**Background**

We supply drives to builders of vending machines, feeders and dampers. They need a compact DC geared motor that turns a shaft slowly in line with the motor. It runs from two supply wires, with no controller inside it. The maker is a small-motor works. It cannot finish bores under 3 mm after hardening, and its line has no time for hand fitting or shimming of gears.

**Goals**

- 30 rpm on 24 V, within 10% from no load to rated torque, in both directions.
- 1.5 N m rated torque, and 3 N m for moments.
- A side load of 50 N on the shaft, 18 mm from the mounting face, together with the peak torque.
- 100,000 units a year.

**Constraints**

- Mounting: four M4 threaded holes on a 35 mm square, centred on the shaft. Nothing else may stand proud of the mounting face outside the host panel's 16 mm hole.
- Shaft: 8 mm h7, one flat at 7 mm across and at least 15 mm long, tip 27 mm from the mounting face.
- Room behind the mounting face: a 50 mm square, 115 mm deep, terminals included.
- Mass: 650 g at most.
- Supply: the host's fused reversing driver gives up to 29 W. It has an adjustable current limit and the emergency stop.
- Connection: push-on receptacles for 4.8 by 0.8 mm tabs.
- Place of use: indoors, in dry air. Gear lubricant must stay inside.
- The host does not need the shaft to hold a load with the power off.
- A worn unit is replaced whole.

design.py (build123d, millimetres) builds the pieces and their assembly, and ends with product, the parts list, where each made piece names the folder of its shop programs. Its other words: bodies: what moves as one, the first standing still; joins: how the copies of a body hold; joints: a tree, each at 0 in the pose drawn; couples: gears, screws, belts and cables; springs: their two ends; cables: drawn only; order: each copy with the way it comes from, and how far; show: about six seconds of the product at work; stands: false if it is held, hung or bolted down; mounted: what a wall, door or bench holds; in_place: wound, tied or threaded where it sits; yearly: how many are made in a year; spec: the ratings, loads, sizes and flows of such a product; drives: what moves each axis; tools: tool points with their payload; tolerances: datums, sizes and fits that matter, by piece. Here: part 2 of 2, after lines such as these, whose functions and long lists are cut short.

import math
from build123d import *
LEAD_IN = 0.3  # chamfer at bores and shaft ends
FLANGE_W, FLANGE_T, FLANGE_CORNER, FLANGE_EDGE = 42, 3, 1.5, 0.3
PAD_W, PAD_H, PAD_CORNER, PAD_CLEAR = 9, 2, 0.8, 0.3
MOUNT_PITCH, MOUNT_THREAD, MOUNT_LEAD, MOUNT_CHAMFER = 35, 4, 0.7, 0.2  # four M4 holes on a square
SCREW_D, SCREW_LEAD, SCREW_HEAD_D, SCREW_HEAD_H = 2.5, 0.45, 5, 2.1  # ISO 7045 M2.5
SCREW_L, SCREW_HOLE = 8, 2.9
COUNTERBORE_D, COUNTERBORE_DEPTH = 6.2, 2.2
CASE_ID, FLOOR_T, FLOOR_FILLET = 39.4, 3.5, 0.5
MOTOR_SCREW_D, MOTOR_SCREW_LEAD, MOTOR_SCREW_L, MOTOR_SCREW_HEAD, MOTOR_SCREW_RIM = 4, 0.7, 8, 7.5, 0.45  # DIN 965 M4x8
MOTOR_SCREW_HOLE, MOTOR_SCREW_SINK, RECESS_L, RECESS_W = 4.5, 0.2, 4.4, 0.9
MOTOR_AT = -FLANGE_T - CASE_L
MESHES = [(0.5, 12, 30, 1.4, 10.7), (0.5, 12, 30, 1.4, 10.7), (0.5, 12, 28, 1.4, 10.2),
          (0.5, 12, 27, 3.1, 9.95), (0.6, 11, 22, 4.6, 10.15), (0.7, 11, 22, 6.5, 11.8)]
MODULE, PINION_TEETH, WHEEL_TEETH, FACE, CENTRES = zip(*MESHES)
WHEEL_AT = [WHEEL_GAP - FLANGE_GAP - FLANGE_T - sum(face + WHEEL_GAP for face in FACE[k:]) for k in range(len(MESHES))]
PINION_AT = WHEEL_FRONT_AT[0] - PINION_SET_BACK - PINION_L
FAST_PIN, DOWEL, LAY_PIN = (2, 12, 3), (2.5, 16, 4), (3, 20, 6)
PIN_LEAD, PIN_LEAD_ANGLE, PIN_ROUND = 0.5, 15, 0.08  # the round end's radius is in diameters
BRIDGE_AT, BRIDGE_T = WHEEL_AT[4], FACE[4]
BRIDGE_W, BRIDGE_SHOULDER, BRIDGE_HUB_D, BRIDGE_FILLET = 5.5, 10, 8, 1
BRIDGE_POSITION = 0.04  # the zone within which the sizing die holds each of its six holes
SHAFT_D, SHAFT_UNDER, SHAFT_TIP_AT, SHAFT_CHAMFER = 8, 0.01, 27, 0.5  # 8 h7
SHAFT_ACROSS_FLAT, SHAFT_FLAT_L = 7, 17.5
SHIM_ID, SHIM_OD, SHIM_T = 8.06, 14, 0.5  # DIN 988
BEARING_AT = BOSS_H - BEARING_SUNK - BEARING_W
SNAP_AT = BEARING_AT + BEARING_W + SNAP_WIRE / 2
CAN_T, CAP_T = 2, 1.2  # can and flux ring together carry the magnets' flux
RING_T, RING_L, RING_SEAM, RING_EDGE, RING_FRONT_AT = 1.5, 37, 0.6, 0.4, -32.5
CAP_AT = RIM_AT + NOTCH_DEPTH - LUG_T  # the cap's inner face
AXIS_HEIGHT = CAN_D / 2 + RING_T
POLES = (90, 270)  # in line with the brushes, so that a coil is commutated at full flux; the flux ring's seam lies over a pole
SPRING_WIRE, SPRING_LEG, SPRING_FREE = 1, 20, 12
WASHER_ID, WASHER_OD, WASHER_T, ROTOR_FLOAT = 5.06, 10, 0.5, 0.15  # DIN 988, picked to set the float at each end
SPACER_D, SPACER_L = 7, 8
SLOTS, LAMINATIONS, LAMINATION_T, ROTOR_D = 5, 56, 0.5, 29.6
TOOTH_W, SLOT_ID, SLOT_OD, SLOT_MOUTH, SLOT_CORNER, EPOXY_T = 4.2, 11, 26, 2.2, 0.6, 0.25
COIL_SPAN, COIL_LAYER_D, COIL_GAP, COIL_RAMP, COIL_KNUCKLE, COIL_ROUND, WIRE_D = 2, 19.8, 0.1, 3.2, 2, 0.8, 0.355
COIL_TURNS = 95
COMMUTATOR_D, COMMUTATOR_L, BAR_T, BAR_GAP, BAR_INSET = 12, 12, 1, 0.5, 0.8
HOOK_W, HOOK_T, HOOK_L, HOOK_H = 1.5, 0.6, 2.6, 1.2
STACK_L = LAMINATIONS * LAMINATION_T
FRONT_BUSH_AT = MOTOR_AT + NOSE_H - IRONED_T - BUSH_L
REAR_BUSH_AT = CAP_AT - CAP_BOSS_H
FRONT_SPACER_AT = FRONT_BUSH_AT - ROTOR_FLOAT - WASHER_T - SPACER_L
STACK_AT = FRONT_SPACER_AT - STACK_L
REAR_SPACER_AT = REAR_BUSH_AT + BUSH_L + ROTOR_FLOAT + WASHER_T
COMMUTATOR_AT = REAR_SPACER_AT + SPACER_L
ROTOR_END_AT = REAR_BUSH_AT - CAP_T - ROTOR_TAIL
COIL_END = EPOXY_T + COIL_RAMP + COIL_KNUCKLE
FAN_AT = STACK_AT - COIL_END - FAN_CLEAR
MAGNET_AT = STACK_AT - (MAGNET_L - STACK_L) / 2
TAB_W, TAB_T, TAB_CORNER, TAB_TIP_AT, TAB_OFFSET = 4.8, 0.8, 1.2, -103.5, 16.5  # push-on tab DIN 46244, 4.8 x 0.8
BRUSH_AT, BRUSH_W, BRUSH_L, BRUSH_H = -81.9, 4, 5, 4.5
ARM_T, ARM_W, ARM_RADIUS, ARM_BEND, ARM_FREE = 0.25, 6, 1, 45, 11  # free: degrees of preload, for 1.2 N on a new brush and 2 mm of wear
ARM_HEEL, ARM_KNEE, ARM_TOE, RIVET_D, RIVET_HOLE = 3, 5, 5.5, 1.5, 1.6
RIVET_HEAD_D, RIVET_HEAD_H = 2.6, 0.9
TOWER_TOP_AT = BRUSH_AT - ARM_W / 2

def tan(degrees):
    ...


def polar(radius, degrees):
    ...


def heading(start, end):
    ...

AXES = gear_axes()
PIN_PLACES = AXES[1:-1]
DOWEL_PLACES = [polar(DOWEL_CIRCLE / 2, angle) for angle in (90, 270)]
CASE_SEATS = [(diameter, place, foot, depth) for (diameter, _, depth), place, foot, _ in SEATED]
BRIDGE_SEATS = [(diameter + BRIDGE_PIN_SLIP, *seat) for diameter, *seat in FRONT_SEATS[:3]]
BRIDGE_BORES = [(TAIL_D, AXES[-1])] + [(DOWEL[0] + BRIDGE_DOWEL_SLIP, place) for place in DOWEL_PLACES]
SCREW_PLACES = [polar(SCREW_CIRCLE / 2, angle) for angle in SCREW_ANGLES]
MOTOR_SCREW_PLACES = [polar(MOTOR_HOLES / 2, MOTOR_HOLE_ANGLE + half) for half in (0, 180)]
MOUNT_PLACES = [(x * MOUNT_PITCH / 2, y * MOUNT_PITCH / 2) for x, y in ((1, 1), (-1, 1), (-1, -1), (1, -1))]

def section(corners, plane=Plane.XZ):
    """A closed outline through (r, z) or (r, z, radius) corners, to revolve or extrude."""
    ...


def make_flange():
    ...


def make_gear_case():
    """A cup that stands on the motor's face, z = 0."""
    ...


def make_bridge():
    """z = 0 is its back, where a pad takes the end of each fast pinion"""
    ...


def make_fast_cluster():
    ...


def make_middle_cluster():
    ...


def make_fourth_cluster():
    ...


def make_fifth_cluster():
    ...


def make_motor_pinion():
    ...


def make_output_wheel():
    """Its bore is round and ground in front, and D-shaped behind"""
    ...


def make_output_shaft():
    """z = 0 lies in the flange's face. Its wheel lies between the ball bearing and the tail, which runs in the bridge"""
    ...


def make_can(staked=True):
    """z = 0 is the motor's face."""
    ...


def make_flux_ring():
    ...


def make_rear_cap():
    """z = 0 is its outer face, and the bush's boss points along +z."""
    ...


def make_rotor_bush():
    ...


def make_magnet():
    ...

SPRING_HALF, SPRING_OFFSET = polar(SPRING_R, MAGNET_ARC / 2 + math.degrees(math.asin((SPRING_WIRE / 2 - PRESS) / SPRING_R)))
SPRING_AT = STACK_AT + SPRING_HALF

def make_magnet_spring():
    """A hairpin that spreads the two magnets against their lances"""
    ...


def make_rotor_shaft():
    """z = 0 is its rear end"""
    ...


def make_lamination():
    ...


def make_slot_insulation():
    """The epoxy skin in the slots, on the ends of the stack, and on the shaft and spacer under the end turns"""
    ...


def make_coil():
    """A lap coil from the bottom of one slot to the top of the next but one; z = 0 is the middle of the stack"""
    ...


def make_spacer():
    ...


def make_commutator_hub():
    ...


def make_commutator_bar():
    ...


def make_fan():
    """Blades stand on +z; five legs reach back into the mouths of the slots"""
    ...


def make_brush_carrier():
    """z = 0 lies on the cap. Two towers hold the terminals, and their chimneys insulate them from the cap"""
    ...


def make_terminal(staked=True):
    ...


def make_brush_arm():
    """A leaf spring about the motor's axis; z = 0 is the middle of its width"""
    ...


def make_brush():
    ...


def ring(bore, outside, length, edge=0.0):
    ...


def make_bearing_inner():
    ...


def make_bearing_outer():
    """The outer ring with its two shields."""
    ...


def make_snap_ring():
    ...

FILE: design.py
def dowel(diameter, length):
    """z = 0 is the tapered end, which enters the case."""
    r = diameter / 2
    outline = [(0, 0), (r - PIN_LEAD * tan(PIN_LEAD_ANGLE), 0), (r, PIN_LEAD), (r, length, PIN_ROUND * diameter), (0, length)]
    with BuildPart() as pin:
        revolve(section(outline), Axis.Z)
    return pin.part


def make_fast_pin():
    return dowel(*FAST_PIN[:2])


def make_dowel():
    return dowel(*DOWEL[:2])


def make_lay_pin():
    return dowel(*LAY_PIN[:2])


def make_output_shim():
    return ring(SHIM_ID, SHIM_OD, SHIM_T)


def make_thrust_washer():
    return ring(WASHER_ID, WASHER_OD, WASHER_T)


def screw(outline, top, recess):
    """A screw with a cross recess of that length in its top."""
    with BuildPart() as part:
        revolve(section(outline), Axis.Z)
        vee = [(-recess / 2, top), (-recess / 8, top - recess / 2), (recess / 8, top - recess / 2), (recess / 2, top)]
        for plane in (Plane.XZ, Plane.YZ):
            extrude(section(vee, plane), amount=RECESS_W * recess / RECESS_L / 2, both=True, mode=Mode.SUBTRACT)
    return part.part


def make_face_screw():
    r, head = SCREW_D / 2, SCREW_HEAD_D / 2
    outline = [(0, -SCREW_L), (r - LEAD_IN, -SCREW_L), (r, LEAD_IN - SCREW_L), (r, 0), (head, 0), (head, SCREW_HEAD_H, SCREW_HEAD_H / 2), (0, SCREW_HEAD_H)]
    return screw(outline, SCREW_HEAD_H, 0.6 * SCREW_HEAD_D)


def make_motor_screw():
    r, head = MOTOR_SCREW_D / 2, MOTOR_SCREW_HEAD / 2
    outline = [(0, -MOTOR_SCREW_L), (r - LEAD_IN, -MOTOR_SCREW_L), (r, LEAD_IN - MOTOR_SCREW_L), (r, r - head - MOTOR_SCREW_RIM), (head, -MOTOR_SCREW_RIM), (head, 0), (0, 0)]
    return screw(outline, 0, RECESS_L)


def make_rivet():
    r, head, grip = RIVET_D / 2, RIVET_HEAD_D / 2, TAB_T + ARM_T
    with BuildPart() as rivet:
        with BuildSketch(Plane.XZ):
            with BuildLine():
                dome = (head**2 + RIVET_HEAD_H**2) / (2 * RIVET_HEAD_H)
                RadiusArc((0, RIVET_HEAD_H), (head, 0), dome)
                Polyline((head, 0), (r, 0), (r, -grip), (head, -grip))
                RadiusArc((head, -grip), (0, -grip - RIVET_HEAD_H), dome)
                Line((0, -grip - RIVET_HEAD_H), (0, RIVET_HEAD_H))
            make_face()
        revolve(axis=Axis.Z)
    return rivet.part


# ---------------------------------------------------------------- assembly

DRIVE = Location(Plane((0, 0, AXIS_HEIGHT), x_dir=(0, 1, 0), z_dir=(1, 0, 0)))
FLIP = Rot(180, 0, 0)


def at(station, angle=0.0, x=0.0, y=0.0):
    """A place on the drive's axis, or x to the side of it and y above it."""
    return DRIVE * Location((x, y, station), (0, 0, angle))


def point(station, x=0.0, y=0.0):
    return [station, x, AXIS_HEIGHT + y]


def gear_angles():
    """The angle of the motor pinion, of each cluster and of the output wheel, with every mesh in step."""
    angles = [0.0]
    for mesh in reversed(range(len(MESHES))):
        toward = heading(AXES[mesh + 1], AXES[mesh])  # from the wheel to its pinion
        pinion, wheel = PINION_TEETH[mesh], WHEEL_TEETH[mesh]
        angles.insert(0, (toward + 180 + 180 / pinion - (angles[0] - toward) * wheel / pinion) % 360)
    return angles


GEAR_ANGLE = gear_angles()
WHEEL_PLACES = [at(station, angle, *place) for station, angle, place in zip(WHEEL_AT, GEAR_ANGLE[1:], AXES[1:])]
SEAT_PLACES = [at(station - depth, 0, *place) for _, place, station, depth in CASE_SEATS]
SLOT_ANGLES = [360 * k / SLOTS for k in range(SLOTS)]
SIDES = (0, 180)
TERMINAL_SEAT = Location(Plane((TAB_OFFSET - TAB_T / 2, 0, 0), x_dir=(0, 1, 0), z_dir=(1, 0, 0)))

if __name__ == "__main__":
    fast_cluster, fast_pin, dowel_pin, washer, spacer, bush = make_fast_cluster(), make_fast_pin(), make_dowel(), make_thrust_washer(), make_spacer(), make_rotor_bush()
    lamination, coil, bar, magnet = make_lamination(), make_coil(), make_commutator_bar(), make_magnet()
    terminal, arm, brush, rivet, face_screw, motor_screw = make_terminal(), make_brush_arm(), make_brush(), make_rivet(), make_face_screw(), make_motor_screw()
    assembly = Compound(children=[
        at(0) * make_flange(),  # Flange-1
        at(MOTOR_AT) * make_gear_case(),  # Gear case-1
        *[at(-COUNTERBORE_DEPTH, 45, x, y) * face_screw for x, y in SCREW_PLACES],  # Face screw
        *[at(MOTOR_AT + FLOOR_T - MOTOR_SCREW_SINK + MOTOR_SCREW_RIM, 0, x, y) * motor_screw for x, y in MOTOR_SCREW_PLACES],  # Motor screw
        at(0) * make_output_shaft(),  # Output shaft-1
        at(SNAP_AT) * make_snap_ring(),  # Snap ring-1
        at(BEARING_AT) * make_bearing_inner(),  # Bearing inner ring-1
        at(BEARING_AT) * make_bearing_outer(),  # Bearing outer ring-1
        at(-FLANGE_T - SHIM_T) * make_output_shim(),  # Output shim-1
        at(BRIDGE_AT) * make_bridge(),  # Bridge-1
        WHEEL_PLACES[5] * make_output_wheel(),  # Output wheel-1
        WHEEL_PLACES[4] * make_fifth_cluster(),  # Fifth cluster-1
        WHEEL_PLACES[3] * make_fourth_cluster(),  # Fourth cluster-1
        WHEEL_PLACES[2] * make_middle_cluster(),  # Middle cluster-1
        *[place * fast_cluster for place in WHEEL_PLACES[:2]],  # Fast cluster
        at(PINION_AT, GEAR_ANGLE[0]) * make_motor_pinion(),  # Motor pinion-1
        *[place * fast_pin for place in SEAT_PLACES[:3]],  # Fast pin
        *[place * dowel_pin for place in [SEAT_PLACES[3], *SEAT_PLACES[5:]]],  # Dowel
        SEAT_PLACES[4] * make_lay_pin(),  # Lay pin-1
        at(MOTOR_AT) * make_can(),  # Can-1
        at(RING_FRONT_AT - RING_L) * make_flux_ring(),  # Flux ring-1
        *[at(MAGNET_AT, pole) * magnet for pole in POLES],  # Magnet
        at(SPRING_AT, POLES[1]) * Pos(Y=SPRING_OFFSET) * make_magnet_spring(),  # Magnet spring-1
        *[at(station) * bush for station in (FRONT_BUSH_AT, REAR_BUSH_AT)],  # Rotor bush
        at(CAP_AT - CAP_T) * FLIP * make_rear_cap(),  # Rear cap-1
        at(CAP_AT) * make_brush_carrier(),  # Brush carrier-1
        *[at(TOWER_TOP_AT, side) * TERMINAL_SEAT * terminal for side in SIDES],  # Terminal
        *[at(BRUSH_AT, side) * arm for side in SIDES],  # Brush arm
        *[at(BRUSH_AT, side) * TERMINAL_SEAT * Pos(Z=TAB_T) * rivet for side in SIDES],  # Rivet
        *[at(BRUSH_AT, side) * brush for side in SIDES],  # Brush
        at(ROTOR_END_AT) * make_rotor_shaft(),  # Rotor shaft-1
        *[at(STACK_AT + k * LAMINATION_T) * lamination for k in range(LAMINATIONS)],  # Lamination
        at(STACK_AT) * make_slot_insulation(),  # Slot insulation-1
        *[at(STACK_AT + STACK_L / 2, angle) * coil for angle in SLOT_ANGLES],  # Coil
        at(COMMUTATOR_AT) * make_commutator_hub(),  # Commutator hub-1
        *[at(COMMUTATOR_AT, angle + 180 / SLOTS) * bar for angle in SLOT_ANGLES],  # Commutator bar
        at(FAN_AT) * FLIP * make_fan(),  # Fan-1
        *[at(station) * spacer for station in (FRONT_SPACER_AT, REAR_SPACER_AT)],  # Spacer
        *[at(station) * washer for station in (FRONT_SPACER_AT + SPACER_L, REAR_SPACER_AT - WASHER_T)],  # Thrust washer
    ])


def copies(name, count):
    return [f"{name}-{k + 1}" for k in range(count)]


def made(folder, material, finish, **more):
    return {"folder": folder, "material": material, "finish": finish, **more}


def bought(name, material, finish, grams, **more):
    return {"bought": name, "material": material, "finish": finish, "grams": grams, **more}


def thread(male, diameter, lead, place, start, end):
    return {"male": male, "d": diameter, "pitch": lead, "from": [*place, start], "to": [*place, end]}


def sized_hole(diameter, place, height):
    return {"at": [*place, height], "d": diameter, "size": "H7", "position": BRIDGE_POSITION}


def bought_dowel(pin, grams):
    return bought(f"hardened dowel pin {pin[0]} m6 x {pin[1]}, steel, ISO 8734", "hardened steel, 60 HRC", "ground steel", grams)


def hinge(name, station, x=0.0, y=0.0):
    return {"name": name, "type": "hinge", "on": "frame", "moves": name, "at": point(station, x, y), "axis": [1, 0, 0]}


def put(names, way, travel):
    """A step of assembly: from the shaft's side (way 1) or the terminals' side (-1), or from any direction."""
    return {"put": [names] if isinstance(names, str) else names, "from": [way, 0, 0] if way in (1, -1) else way, "travel": travel}


def coil_lead(slot, side):
    """One end of the coil whose knuckle lies over that slot, fused under the hook on that side."""
    knuckle, hook = SLOT_ANGLES[slot] + side * 90 / SLOTS / 2, SLOT_ANGLES[slot] + side * 180 / SLOTS
    start = point(STACK_AT - COIL_END, *polar(SLOT_ID / 2 + 2.6, knuckle))
    end = point(COMMUTATOR_AT + COMMUTATOR_L - BAR_INSET - HOOK_L / 2, *polar(COMMUTATOR_D / 2 + HOOK_T / 2, hook - side * 7))
    return {"d": WIRE_D, "finish": "copper", "through": [["rotor", start, [-1, 0, 0]], ["rotor", end, [0, *polar(1, hook + side * 90)]]]}


TRAIN = ["rotor", "cluster 1", "cluster 2", "cluster 3", "cluster 4", "cluster 5", "output"]
GEARS = ["Motor pinion-1", *copies("Fast cluster", 2), "Middle cluster-1", "Fourth cluster-1", "Fifth cluster-1", "Output wheel-1"]
GEAR_PINS = [*copies("Fast pin", 3), *copies("Dowel", 3), "Lay pin-1"]
STACK, COILS, BARS = copies("Lamination", LAMINATIONS), copies("Coil", SLOTS), copies("Commutator bar", SLOTS)
BEARING = "ball bearing MR128ZZ, 8 x 12 x 3.5, shielded"
COMMUTATOR = "hook commutator, 5 bars, 12 x 5 x 12"
GEAR_STEEL, PINION_STEEL, ZINC_PLATE = "case-hardening steel 16MnCr5", "alloy steel 42CrMo4", "zinc steel"

product = {
    "name": "DC gearmotor 42GA-775, 24 V, 30 rpm",
    "yearly": 100000,
    "pieces": {
        "Flange": made("flange", "zinc", "chrome", threads=[thread(False, MOUNT_THREAD, MOUNT_LEAD, place, 0, -FLANGE_T - PAD_H) for place in MOUNT_PLACES]),
        "Gear case": made("gear_case", "zinc", "chrome"),
        "Output shaft": made("output_shaft", "steel C45", "steel"),
        "Bridge": made("bridge", "sintered bronze", "bronze"),
        "Output wheel": made("output_wheel", "sintered steel", "steel"),
        "Fifth cluster": made("fifth_cluster", "sintered steel", "steel"),
        "Fourth cluster": made("fourth_cluster", "sintered steel", "steel"),
        "Middle cluster": made("middle_cluster", GEAR_STEEL, "steel"),
        "Fast cluster": made("fast_cluster", GEAR_STEEL, "steel"),
        "Motor pinion": made("motor_pinion", PINION_STEEL, "steel"),
        "Can": made("can", "steel DC01", ZINC_PLATE, set=True),
        "Flux ring": made("flux_ring", "galvanised steel DX51D", ZINC_PLATE),
        "Rear cap": made("rear_cap", "steel DC01", ZINC_PLATE),
        "Rotor bush": made("rotor_bush", "sintered bronze", "bronze"),
        "Magnet spring": made("magnet_spring", "spring steel", "steel", flexible=True),
        "Rotor shaft": made("rotor_shaft", "stainless steel 420", "steel"),
        "Lamination": made("lamination", "electrical steel M400-50A", "steel"),
        "Spacer": made("spacer", "brass C360", "brass"),
        "Fan": made("fan", "PA6-GF30", "dark grey plastic"),
        "Brush carrier": made("brush_carrier", "PA6-GF30 V0", "black plastic"),
        "Brush arm": made("brush_arm", "phosphor bronze", "bronze", flexible=True),
        "Terminal": made("terminal", "brass C260", "brass", set=True),
        "Face screw": {"bought": f"ISO7045 M{SCREW_D}x{SCREW_L}"},  # put in with threadlocker
        "Motor screw": bought("countersunk screw DIN 965 M4x8, cross recess, with locking patch", "steel", ZINC_PLATE, 0.9, threads=[thread(True, MOTOR_SCREW_D, MOTOR_SCREW_LEAD, (0, 0), (MOTOR_SCREW_D - MOTOR_SCREW_HEAD) / 2 - MOTOR_SCREW_RIM, -MOTOR_SCREW_L)]),
        "Rivet": {"bought": f"RIVET {RIVET_D}x{TAB_T + ARM_T:g}", "finish": "brass"},
        "Bearing inner ring": bought(BEARING, "bearing steel", "steel", 0.4),
        "Bearing outer ring": bought(BEARING, "bearing steel", "steel", 0.7),
        "Snap ring": bought("round wire snap ring DIN 7993 A8, on a shaft 8, wire 0.8", "spring steel", "steel", 0.09, flexible=True),
        "Fast pin": bought_dowel(FAST_PIN, 0.3),
        "Dowel": bought_dowel(DOWEL, 0.6),
        "Lay pin": bought_dowel(LAY_PIN, 1.1),
        "Output shim": bought("shim ring 8 x 14 x 0.5, steel, DIN 988", "steel strip, cold rolled", "steel", 0.4),
        "Thrust washer": bought("shim ring 5 x 10 x 0.5, steel, DIN 988", "steel strip, cold rolled", "steel", 0.23),
        "Magnet": bought("ferrite arc magnet Y30H-2, 37.9 x 30.6 x 34, 130 degrees", "ferrite", "dark grey", 24),
        "Brush": bought("copper-graphite brush 4 x 5 x 6 with tenon, 3 A", "copper graphite", "#4a3a32", 0.4),
        "Commutator hub": bought(COMMUTATOR, "phenolic", "#3a2418 plastic", 1.2),
        "Commutator bar": bought(COMMUTATOR, "copper", "copper", 0.65),
        "Coil": bought(f"enamelled copper wire {WIRE_D}, {COIL_TURNS} turns, 24 V 1.2 A winding", "copper", "copper", 8.3),
        "Slot insulation": bought("epoxy resin powder, cured on the stack", "epoxy resin", "#2f6b4a plastic", 2),
    },
    # The shim and the thrust washers lie loose on their shafts; the washers are listed with the rotor
    # The gears run in 3 g of synthetic grease, which is not drawn
    "bodies": {
        "frame": ["Flange-1"],
        "output": ["Output shaft-1", "Output wheel-1", "Snap ring-1", "Bearing inner ring-1"],
        **{body: [gear] for body, gear in zip(TRAIN[1:-1], GEARS[1:-1])},
        "rotor": ["Rotor shaft-1", "Motor pinion-1", "Slot insulation-1", "Commutator hub-1", "Fan-1", *STACK, *COILS, *BARS, *copies("Spacer", 2), *copies("Thrust washer", 2)],
    },
    "joins": [
        ["Bearing outer ring-1", "Flange-1", "press"], ["Bearing inner ring-1", "Output shaft-1", "press"], ["Snap ring-1", "Output shaft-1", "snap"],
        ["Output wheel-1", "Output shaft-1", "press"],  # the seat alone holds 4.5 N m, and the flat backs it up
        *[[pin, "Gear case-1", "press"] for pin in GEAR_PINS],
        ["Flux ring-1", "Can-1", "press"],  # a split ring, held by its own spring grip
        ["Rotor bush-1", "Can-1", "press"], ["Rotor bush-2", "Rear cap-1", "press"], ["Can-1", "Rear cap-1", "stake"],
        *[[magnet, "Can-1", "glue"] for magnet in copies("Magnet", 2)],
        *[[f"Terminal-{k}", "Brush carrier-1", "stake"] for k in (1, 2)],
        *[[f"Brush-{k}", f"Brush arm-{k}", "press"] for k in (1, 2)],
        *[[name, "Rotor shaft-1", "press"] for name in [*STACK, *copies("Spacer", 2), "Commutator hub-1", "Motor pinion-1"]],
        ["Slot insulation-1", STACK[0], "glue"],  # a powder coat, cured on the whole stack
        ["Fan-1", STACK[0], "glue"],  # its tongues are bonded into the last six laminations
        *[[coil, "Slot insulation-1", "glue"] for coil in COILS],  # wound tight and varnished
    ],
    "joints": [hinge("output", 0), *[hinge(body, station, *place) for body, station, place in zip(TRAIN[1:], WHEEL_AT, PIN_PLACES)], hinge("rotor", FRONT_BUSH_AT)],
    "couples": [{"follows": TRAIN[k], "drive": TRAIN[k + 1], "ratio": -WHEEL_TEETH[k] / PINION_TEETH[k], "between": GEARS[k:k + 2]} for k in reversed(range(len(MESHES)))],
    "springs": [{"copy": "Magnet spring-1", **{end: ["frame", point(SPRING_AT + SPRING_LEG, SPRING_OFFSET, y * SPRING_HALF)] for end, y in (("from", -1), ("to", 1))}}],
    # 0.36 mWb from warm magnets and 950 conductors give 0.054 N m/A. Through 131.25 : 1 at 53%, 24 V gives 30 rpm and 1.5 N m at 0.55 A, and 3 N m at 0.95 A.
    # The gears, not the motor, set the rating. Both magnets and all five coils turn the rotor, which turns the output
    "drives": [{"joint": "output", "by": ["Magnet-1", "Coil-1"], "rated": 1.5, "peak": 3, "speed": 180}],
    "tools": [{"on": "Output shaft-1", "at": point(SHAFT_TIP_AT - SHAFT_FLAT_L / 2), "payload_kg": 5}],  # the shaft's 50 N of side load
    # Supply: one rail of 24 V from the host's fused H-bridge, which carries the emergency stop. Its current limit is set to 0.95 A, the peak torque.
    # The winding bears 1.2 A. As in all drives of this kind there is no clutch: a stall without the limit draws 10 A and breaks the gears.
    # Motor: Terminal-1, Brush arm-1, Brush-1, the bars, the coils' leads below, the coils, Brush-2, Brush arm-2, Terminal-2.
    # There is no brake, encoder, sensor or board, and the fan rides on the rotor.
    "cables": [coil_lead(slot, side) for slot in range(SLOTS) for side in (-1, 1)],
    "order": [
        {"group": "armature", "steps": [
            {"put": ["Rotor shaft-1"]},
            put("Spacer-1", 1, 20),
            *[put(name, -1, 70) for name in reversed(STACK)],  # pressed on together, as one stack
            {"put": ["Slot insulation-1"], "in_place": "poured"},
            {"group": "commutator", "steps": [{"put": ["Commutator hub-1", *BARS]}]},
            put("@commutator", -1, 35),  # pressed to a gauge, with a gap between bars in line with each slot
            put("Spacer-2", -1, 20),
            *[{"put": [coil], "in_place": "wound"} for coil in COILS],
            put("Fan-1", -1, 45),
            put("Thrust washer-1", 1, 15), put("Thrust washer-2", -1, 15),
        ]},
        *[{"group": f"brush set {k}", "steps": [
            {"put": [f"Brush arm-{k}"]}, put(f"Brush-{k}", [0, 0, -way], 8), put(f"Terminal-{k}", [0, way, 0], 8), put(f"Rivet-{k}", [0, way, 0], 8),
        ]} for k, way in ((1, 1), (2, -1))],
        {"group": "end bell", "steps": [
            {"put": ["Rear cap-1"]}, put("Rotor bush-2", 1, 12), put("Brush carrier-1", 1, 12), put("@brush set 1", 1, 25), put("@brush set 2", 1, 25),
        ]},
        {"group": "spindle", "steps": [{"put": ["Output shaft-1"]}, put("Output wheel-1", -1, 15), put("Output shim-1", 1, 35)]},
        {"group": "head", "steps": [
            {"put": ["Flange-1"]}, put("@spindle", -1, 45), put(["Bearing outer ring-1", "Bearing inner ring-1"], 1, 28), put("Snap ring-1", 1, 25),
        ]},
        {"group": "case", "steps": [{"put": ["Gear case-1"]}, put(GEAR_PINS, 1, 30)]},
        {"put": ["Can-1"]},
        put("Rotor bush-1", -1, 75),  # each bush is pressed in on a sizing pin, which keeps its bore
        put(copies("Magnet", 2), -1, 70), put("Magnet spring-1", -1, 70),
        put("@armature", -1, 80), put("@end bell", -1, 30),  # the nest's two pins hold the brushes apart until the cap is home
        put("Flux ring-1", 1, 55), put("Motor pinion-1", 1, 10), put("@case", 1, 15), put(copies("Motor screw", 2), 1, 35),
        *[put(gear, 1, 30) for gear in GEARS[1:-1]], put("Bridge-1", 1, 20),
        put("@head", 1, 20), put(copies("Face screw", 4), 1, 12),  # the dowels enter first; the shaft is turned until its wheel drops into mesh
    ],
    "show": [{"move": {"output": 720}, "seconds": 4, "steady": True}, {"move": {"output": 360}, "seconds": 2, "steady": True}],
    "tolerances": {"Bridge": {  # it seats on its back, and its holes are measured from the two dowels
        "datums": [[0, BRIDGE_SHOULDER, 0], *[[*place, BRIDGE_T / 2] for place in DOWEL_PLACES]],
        "features": [*[sized_hole(diameter, place, BRIDGE_T / 2) for diameter, place in BRIDGE_BORES],
                     *[sized_hole(diameter, place, station - BRIDGE_AT + depth / 2) for diameter, place, station, depth in BRIDGE_SEATS]],
    }},
    "stands": False,
    "mounted": ["Flange-1"],
    "spec": {
        "grams": 550,
        "size": [SHAFT_TIP_AT - TAB_TIP_AT, 2 * AXIS_HEIGHT, 2 * AXIS_HEIGHT], "volts": 24, "watts": 29,
        "mates": [["Flange-1", "M4"], ["Flange-1", f"holes {MOUNT_PITCH}"]],
        "loads": [{"joint": "output", "newton_metres": 3}, {"on": "Output shaft-1", "newtons": 50, "way": [0, 0, -1], "at": point(SHAFT_TIP_AT - SHAFT_FLAT_L / 2)}],
        # At peak torque the ball bearing takes 131 N, and 217 N with the side load, against a static rating of about 270 N; the tail bears with 16 MPa.
        # At rated torque the sintered flanks see 890 to 925 MPa, and their roots 175 at most; the fifth pin bears on the flange with 30 MPa.
    },
}
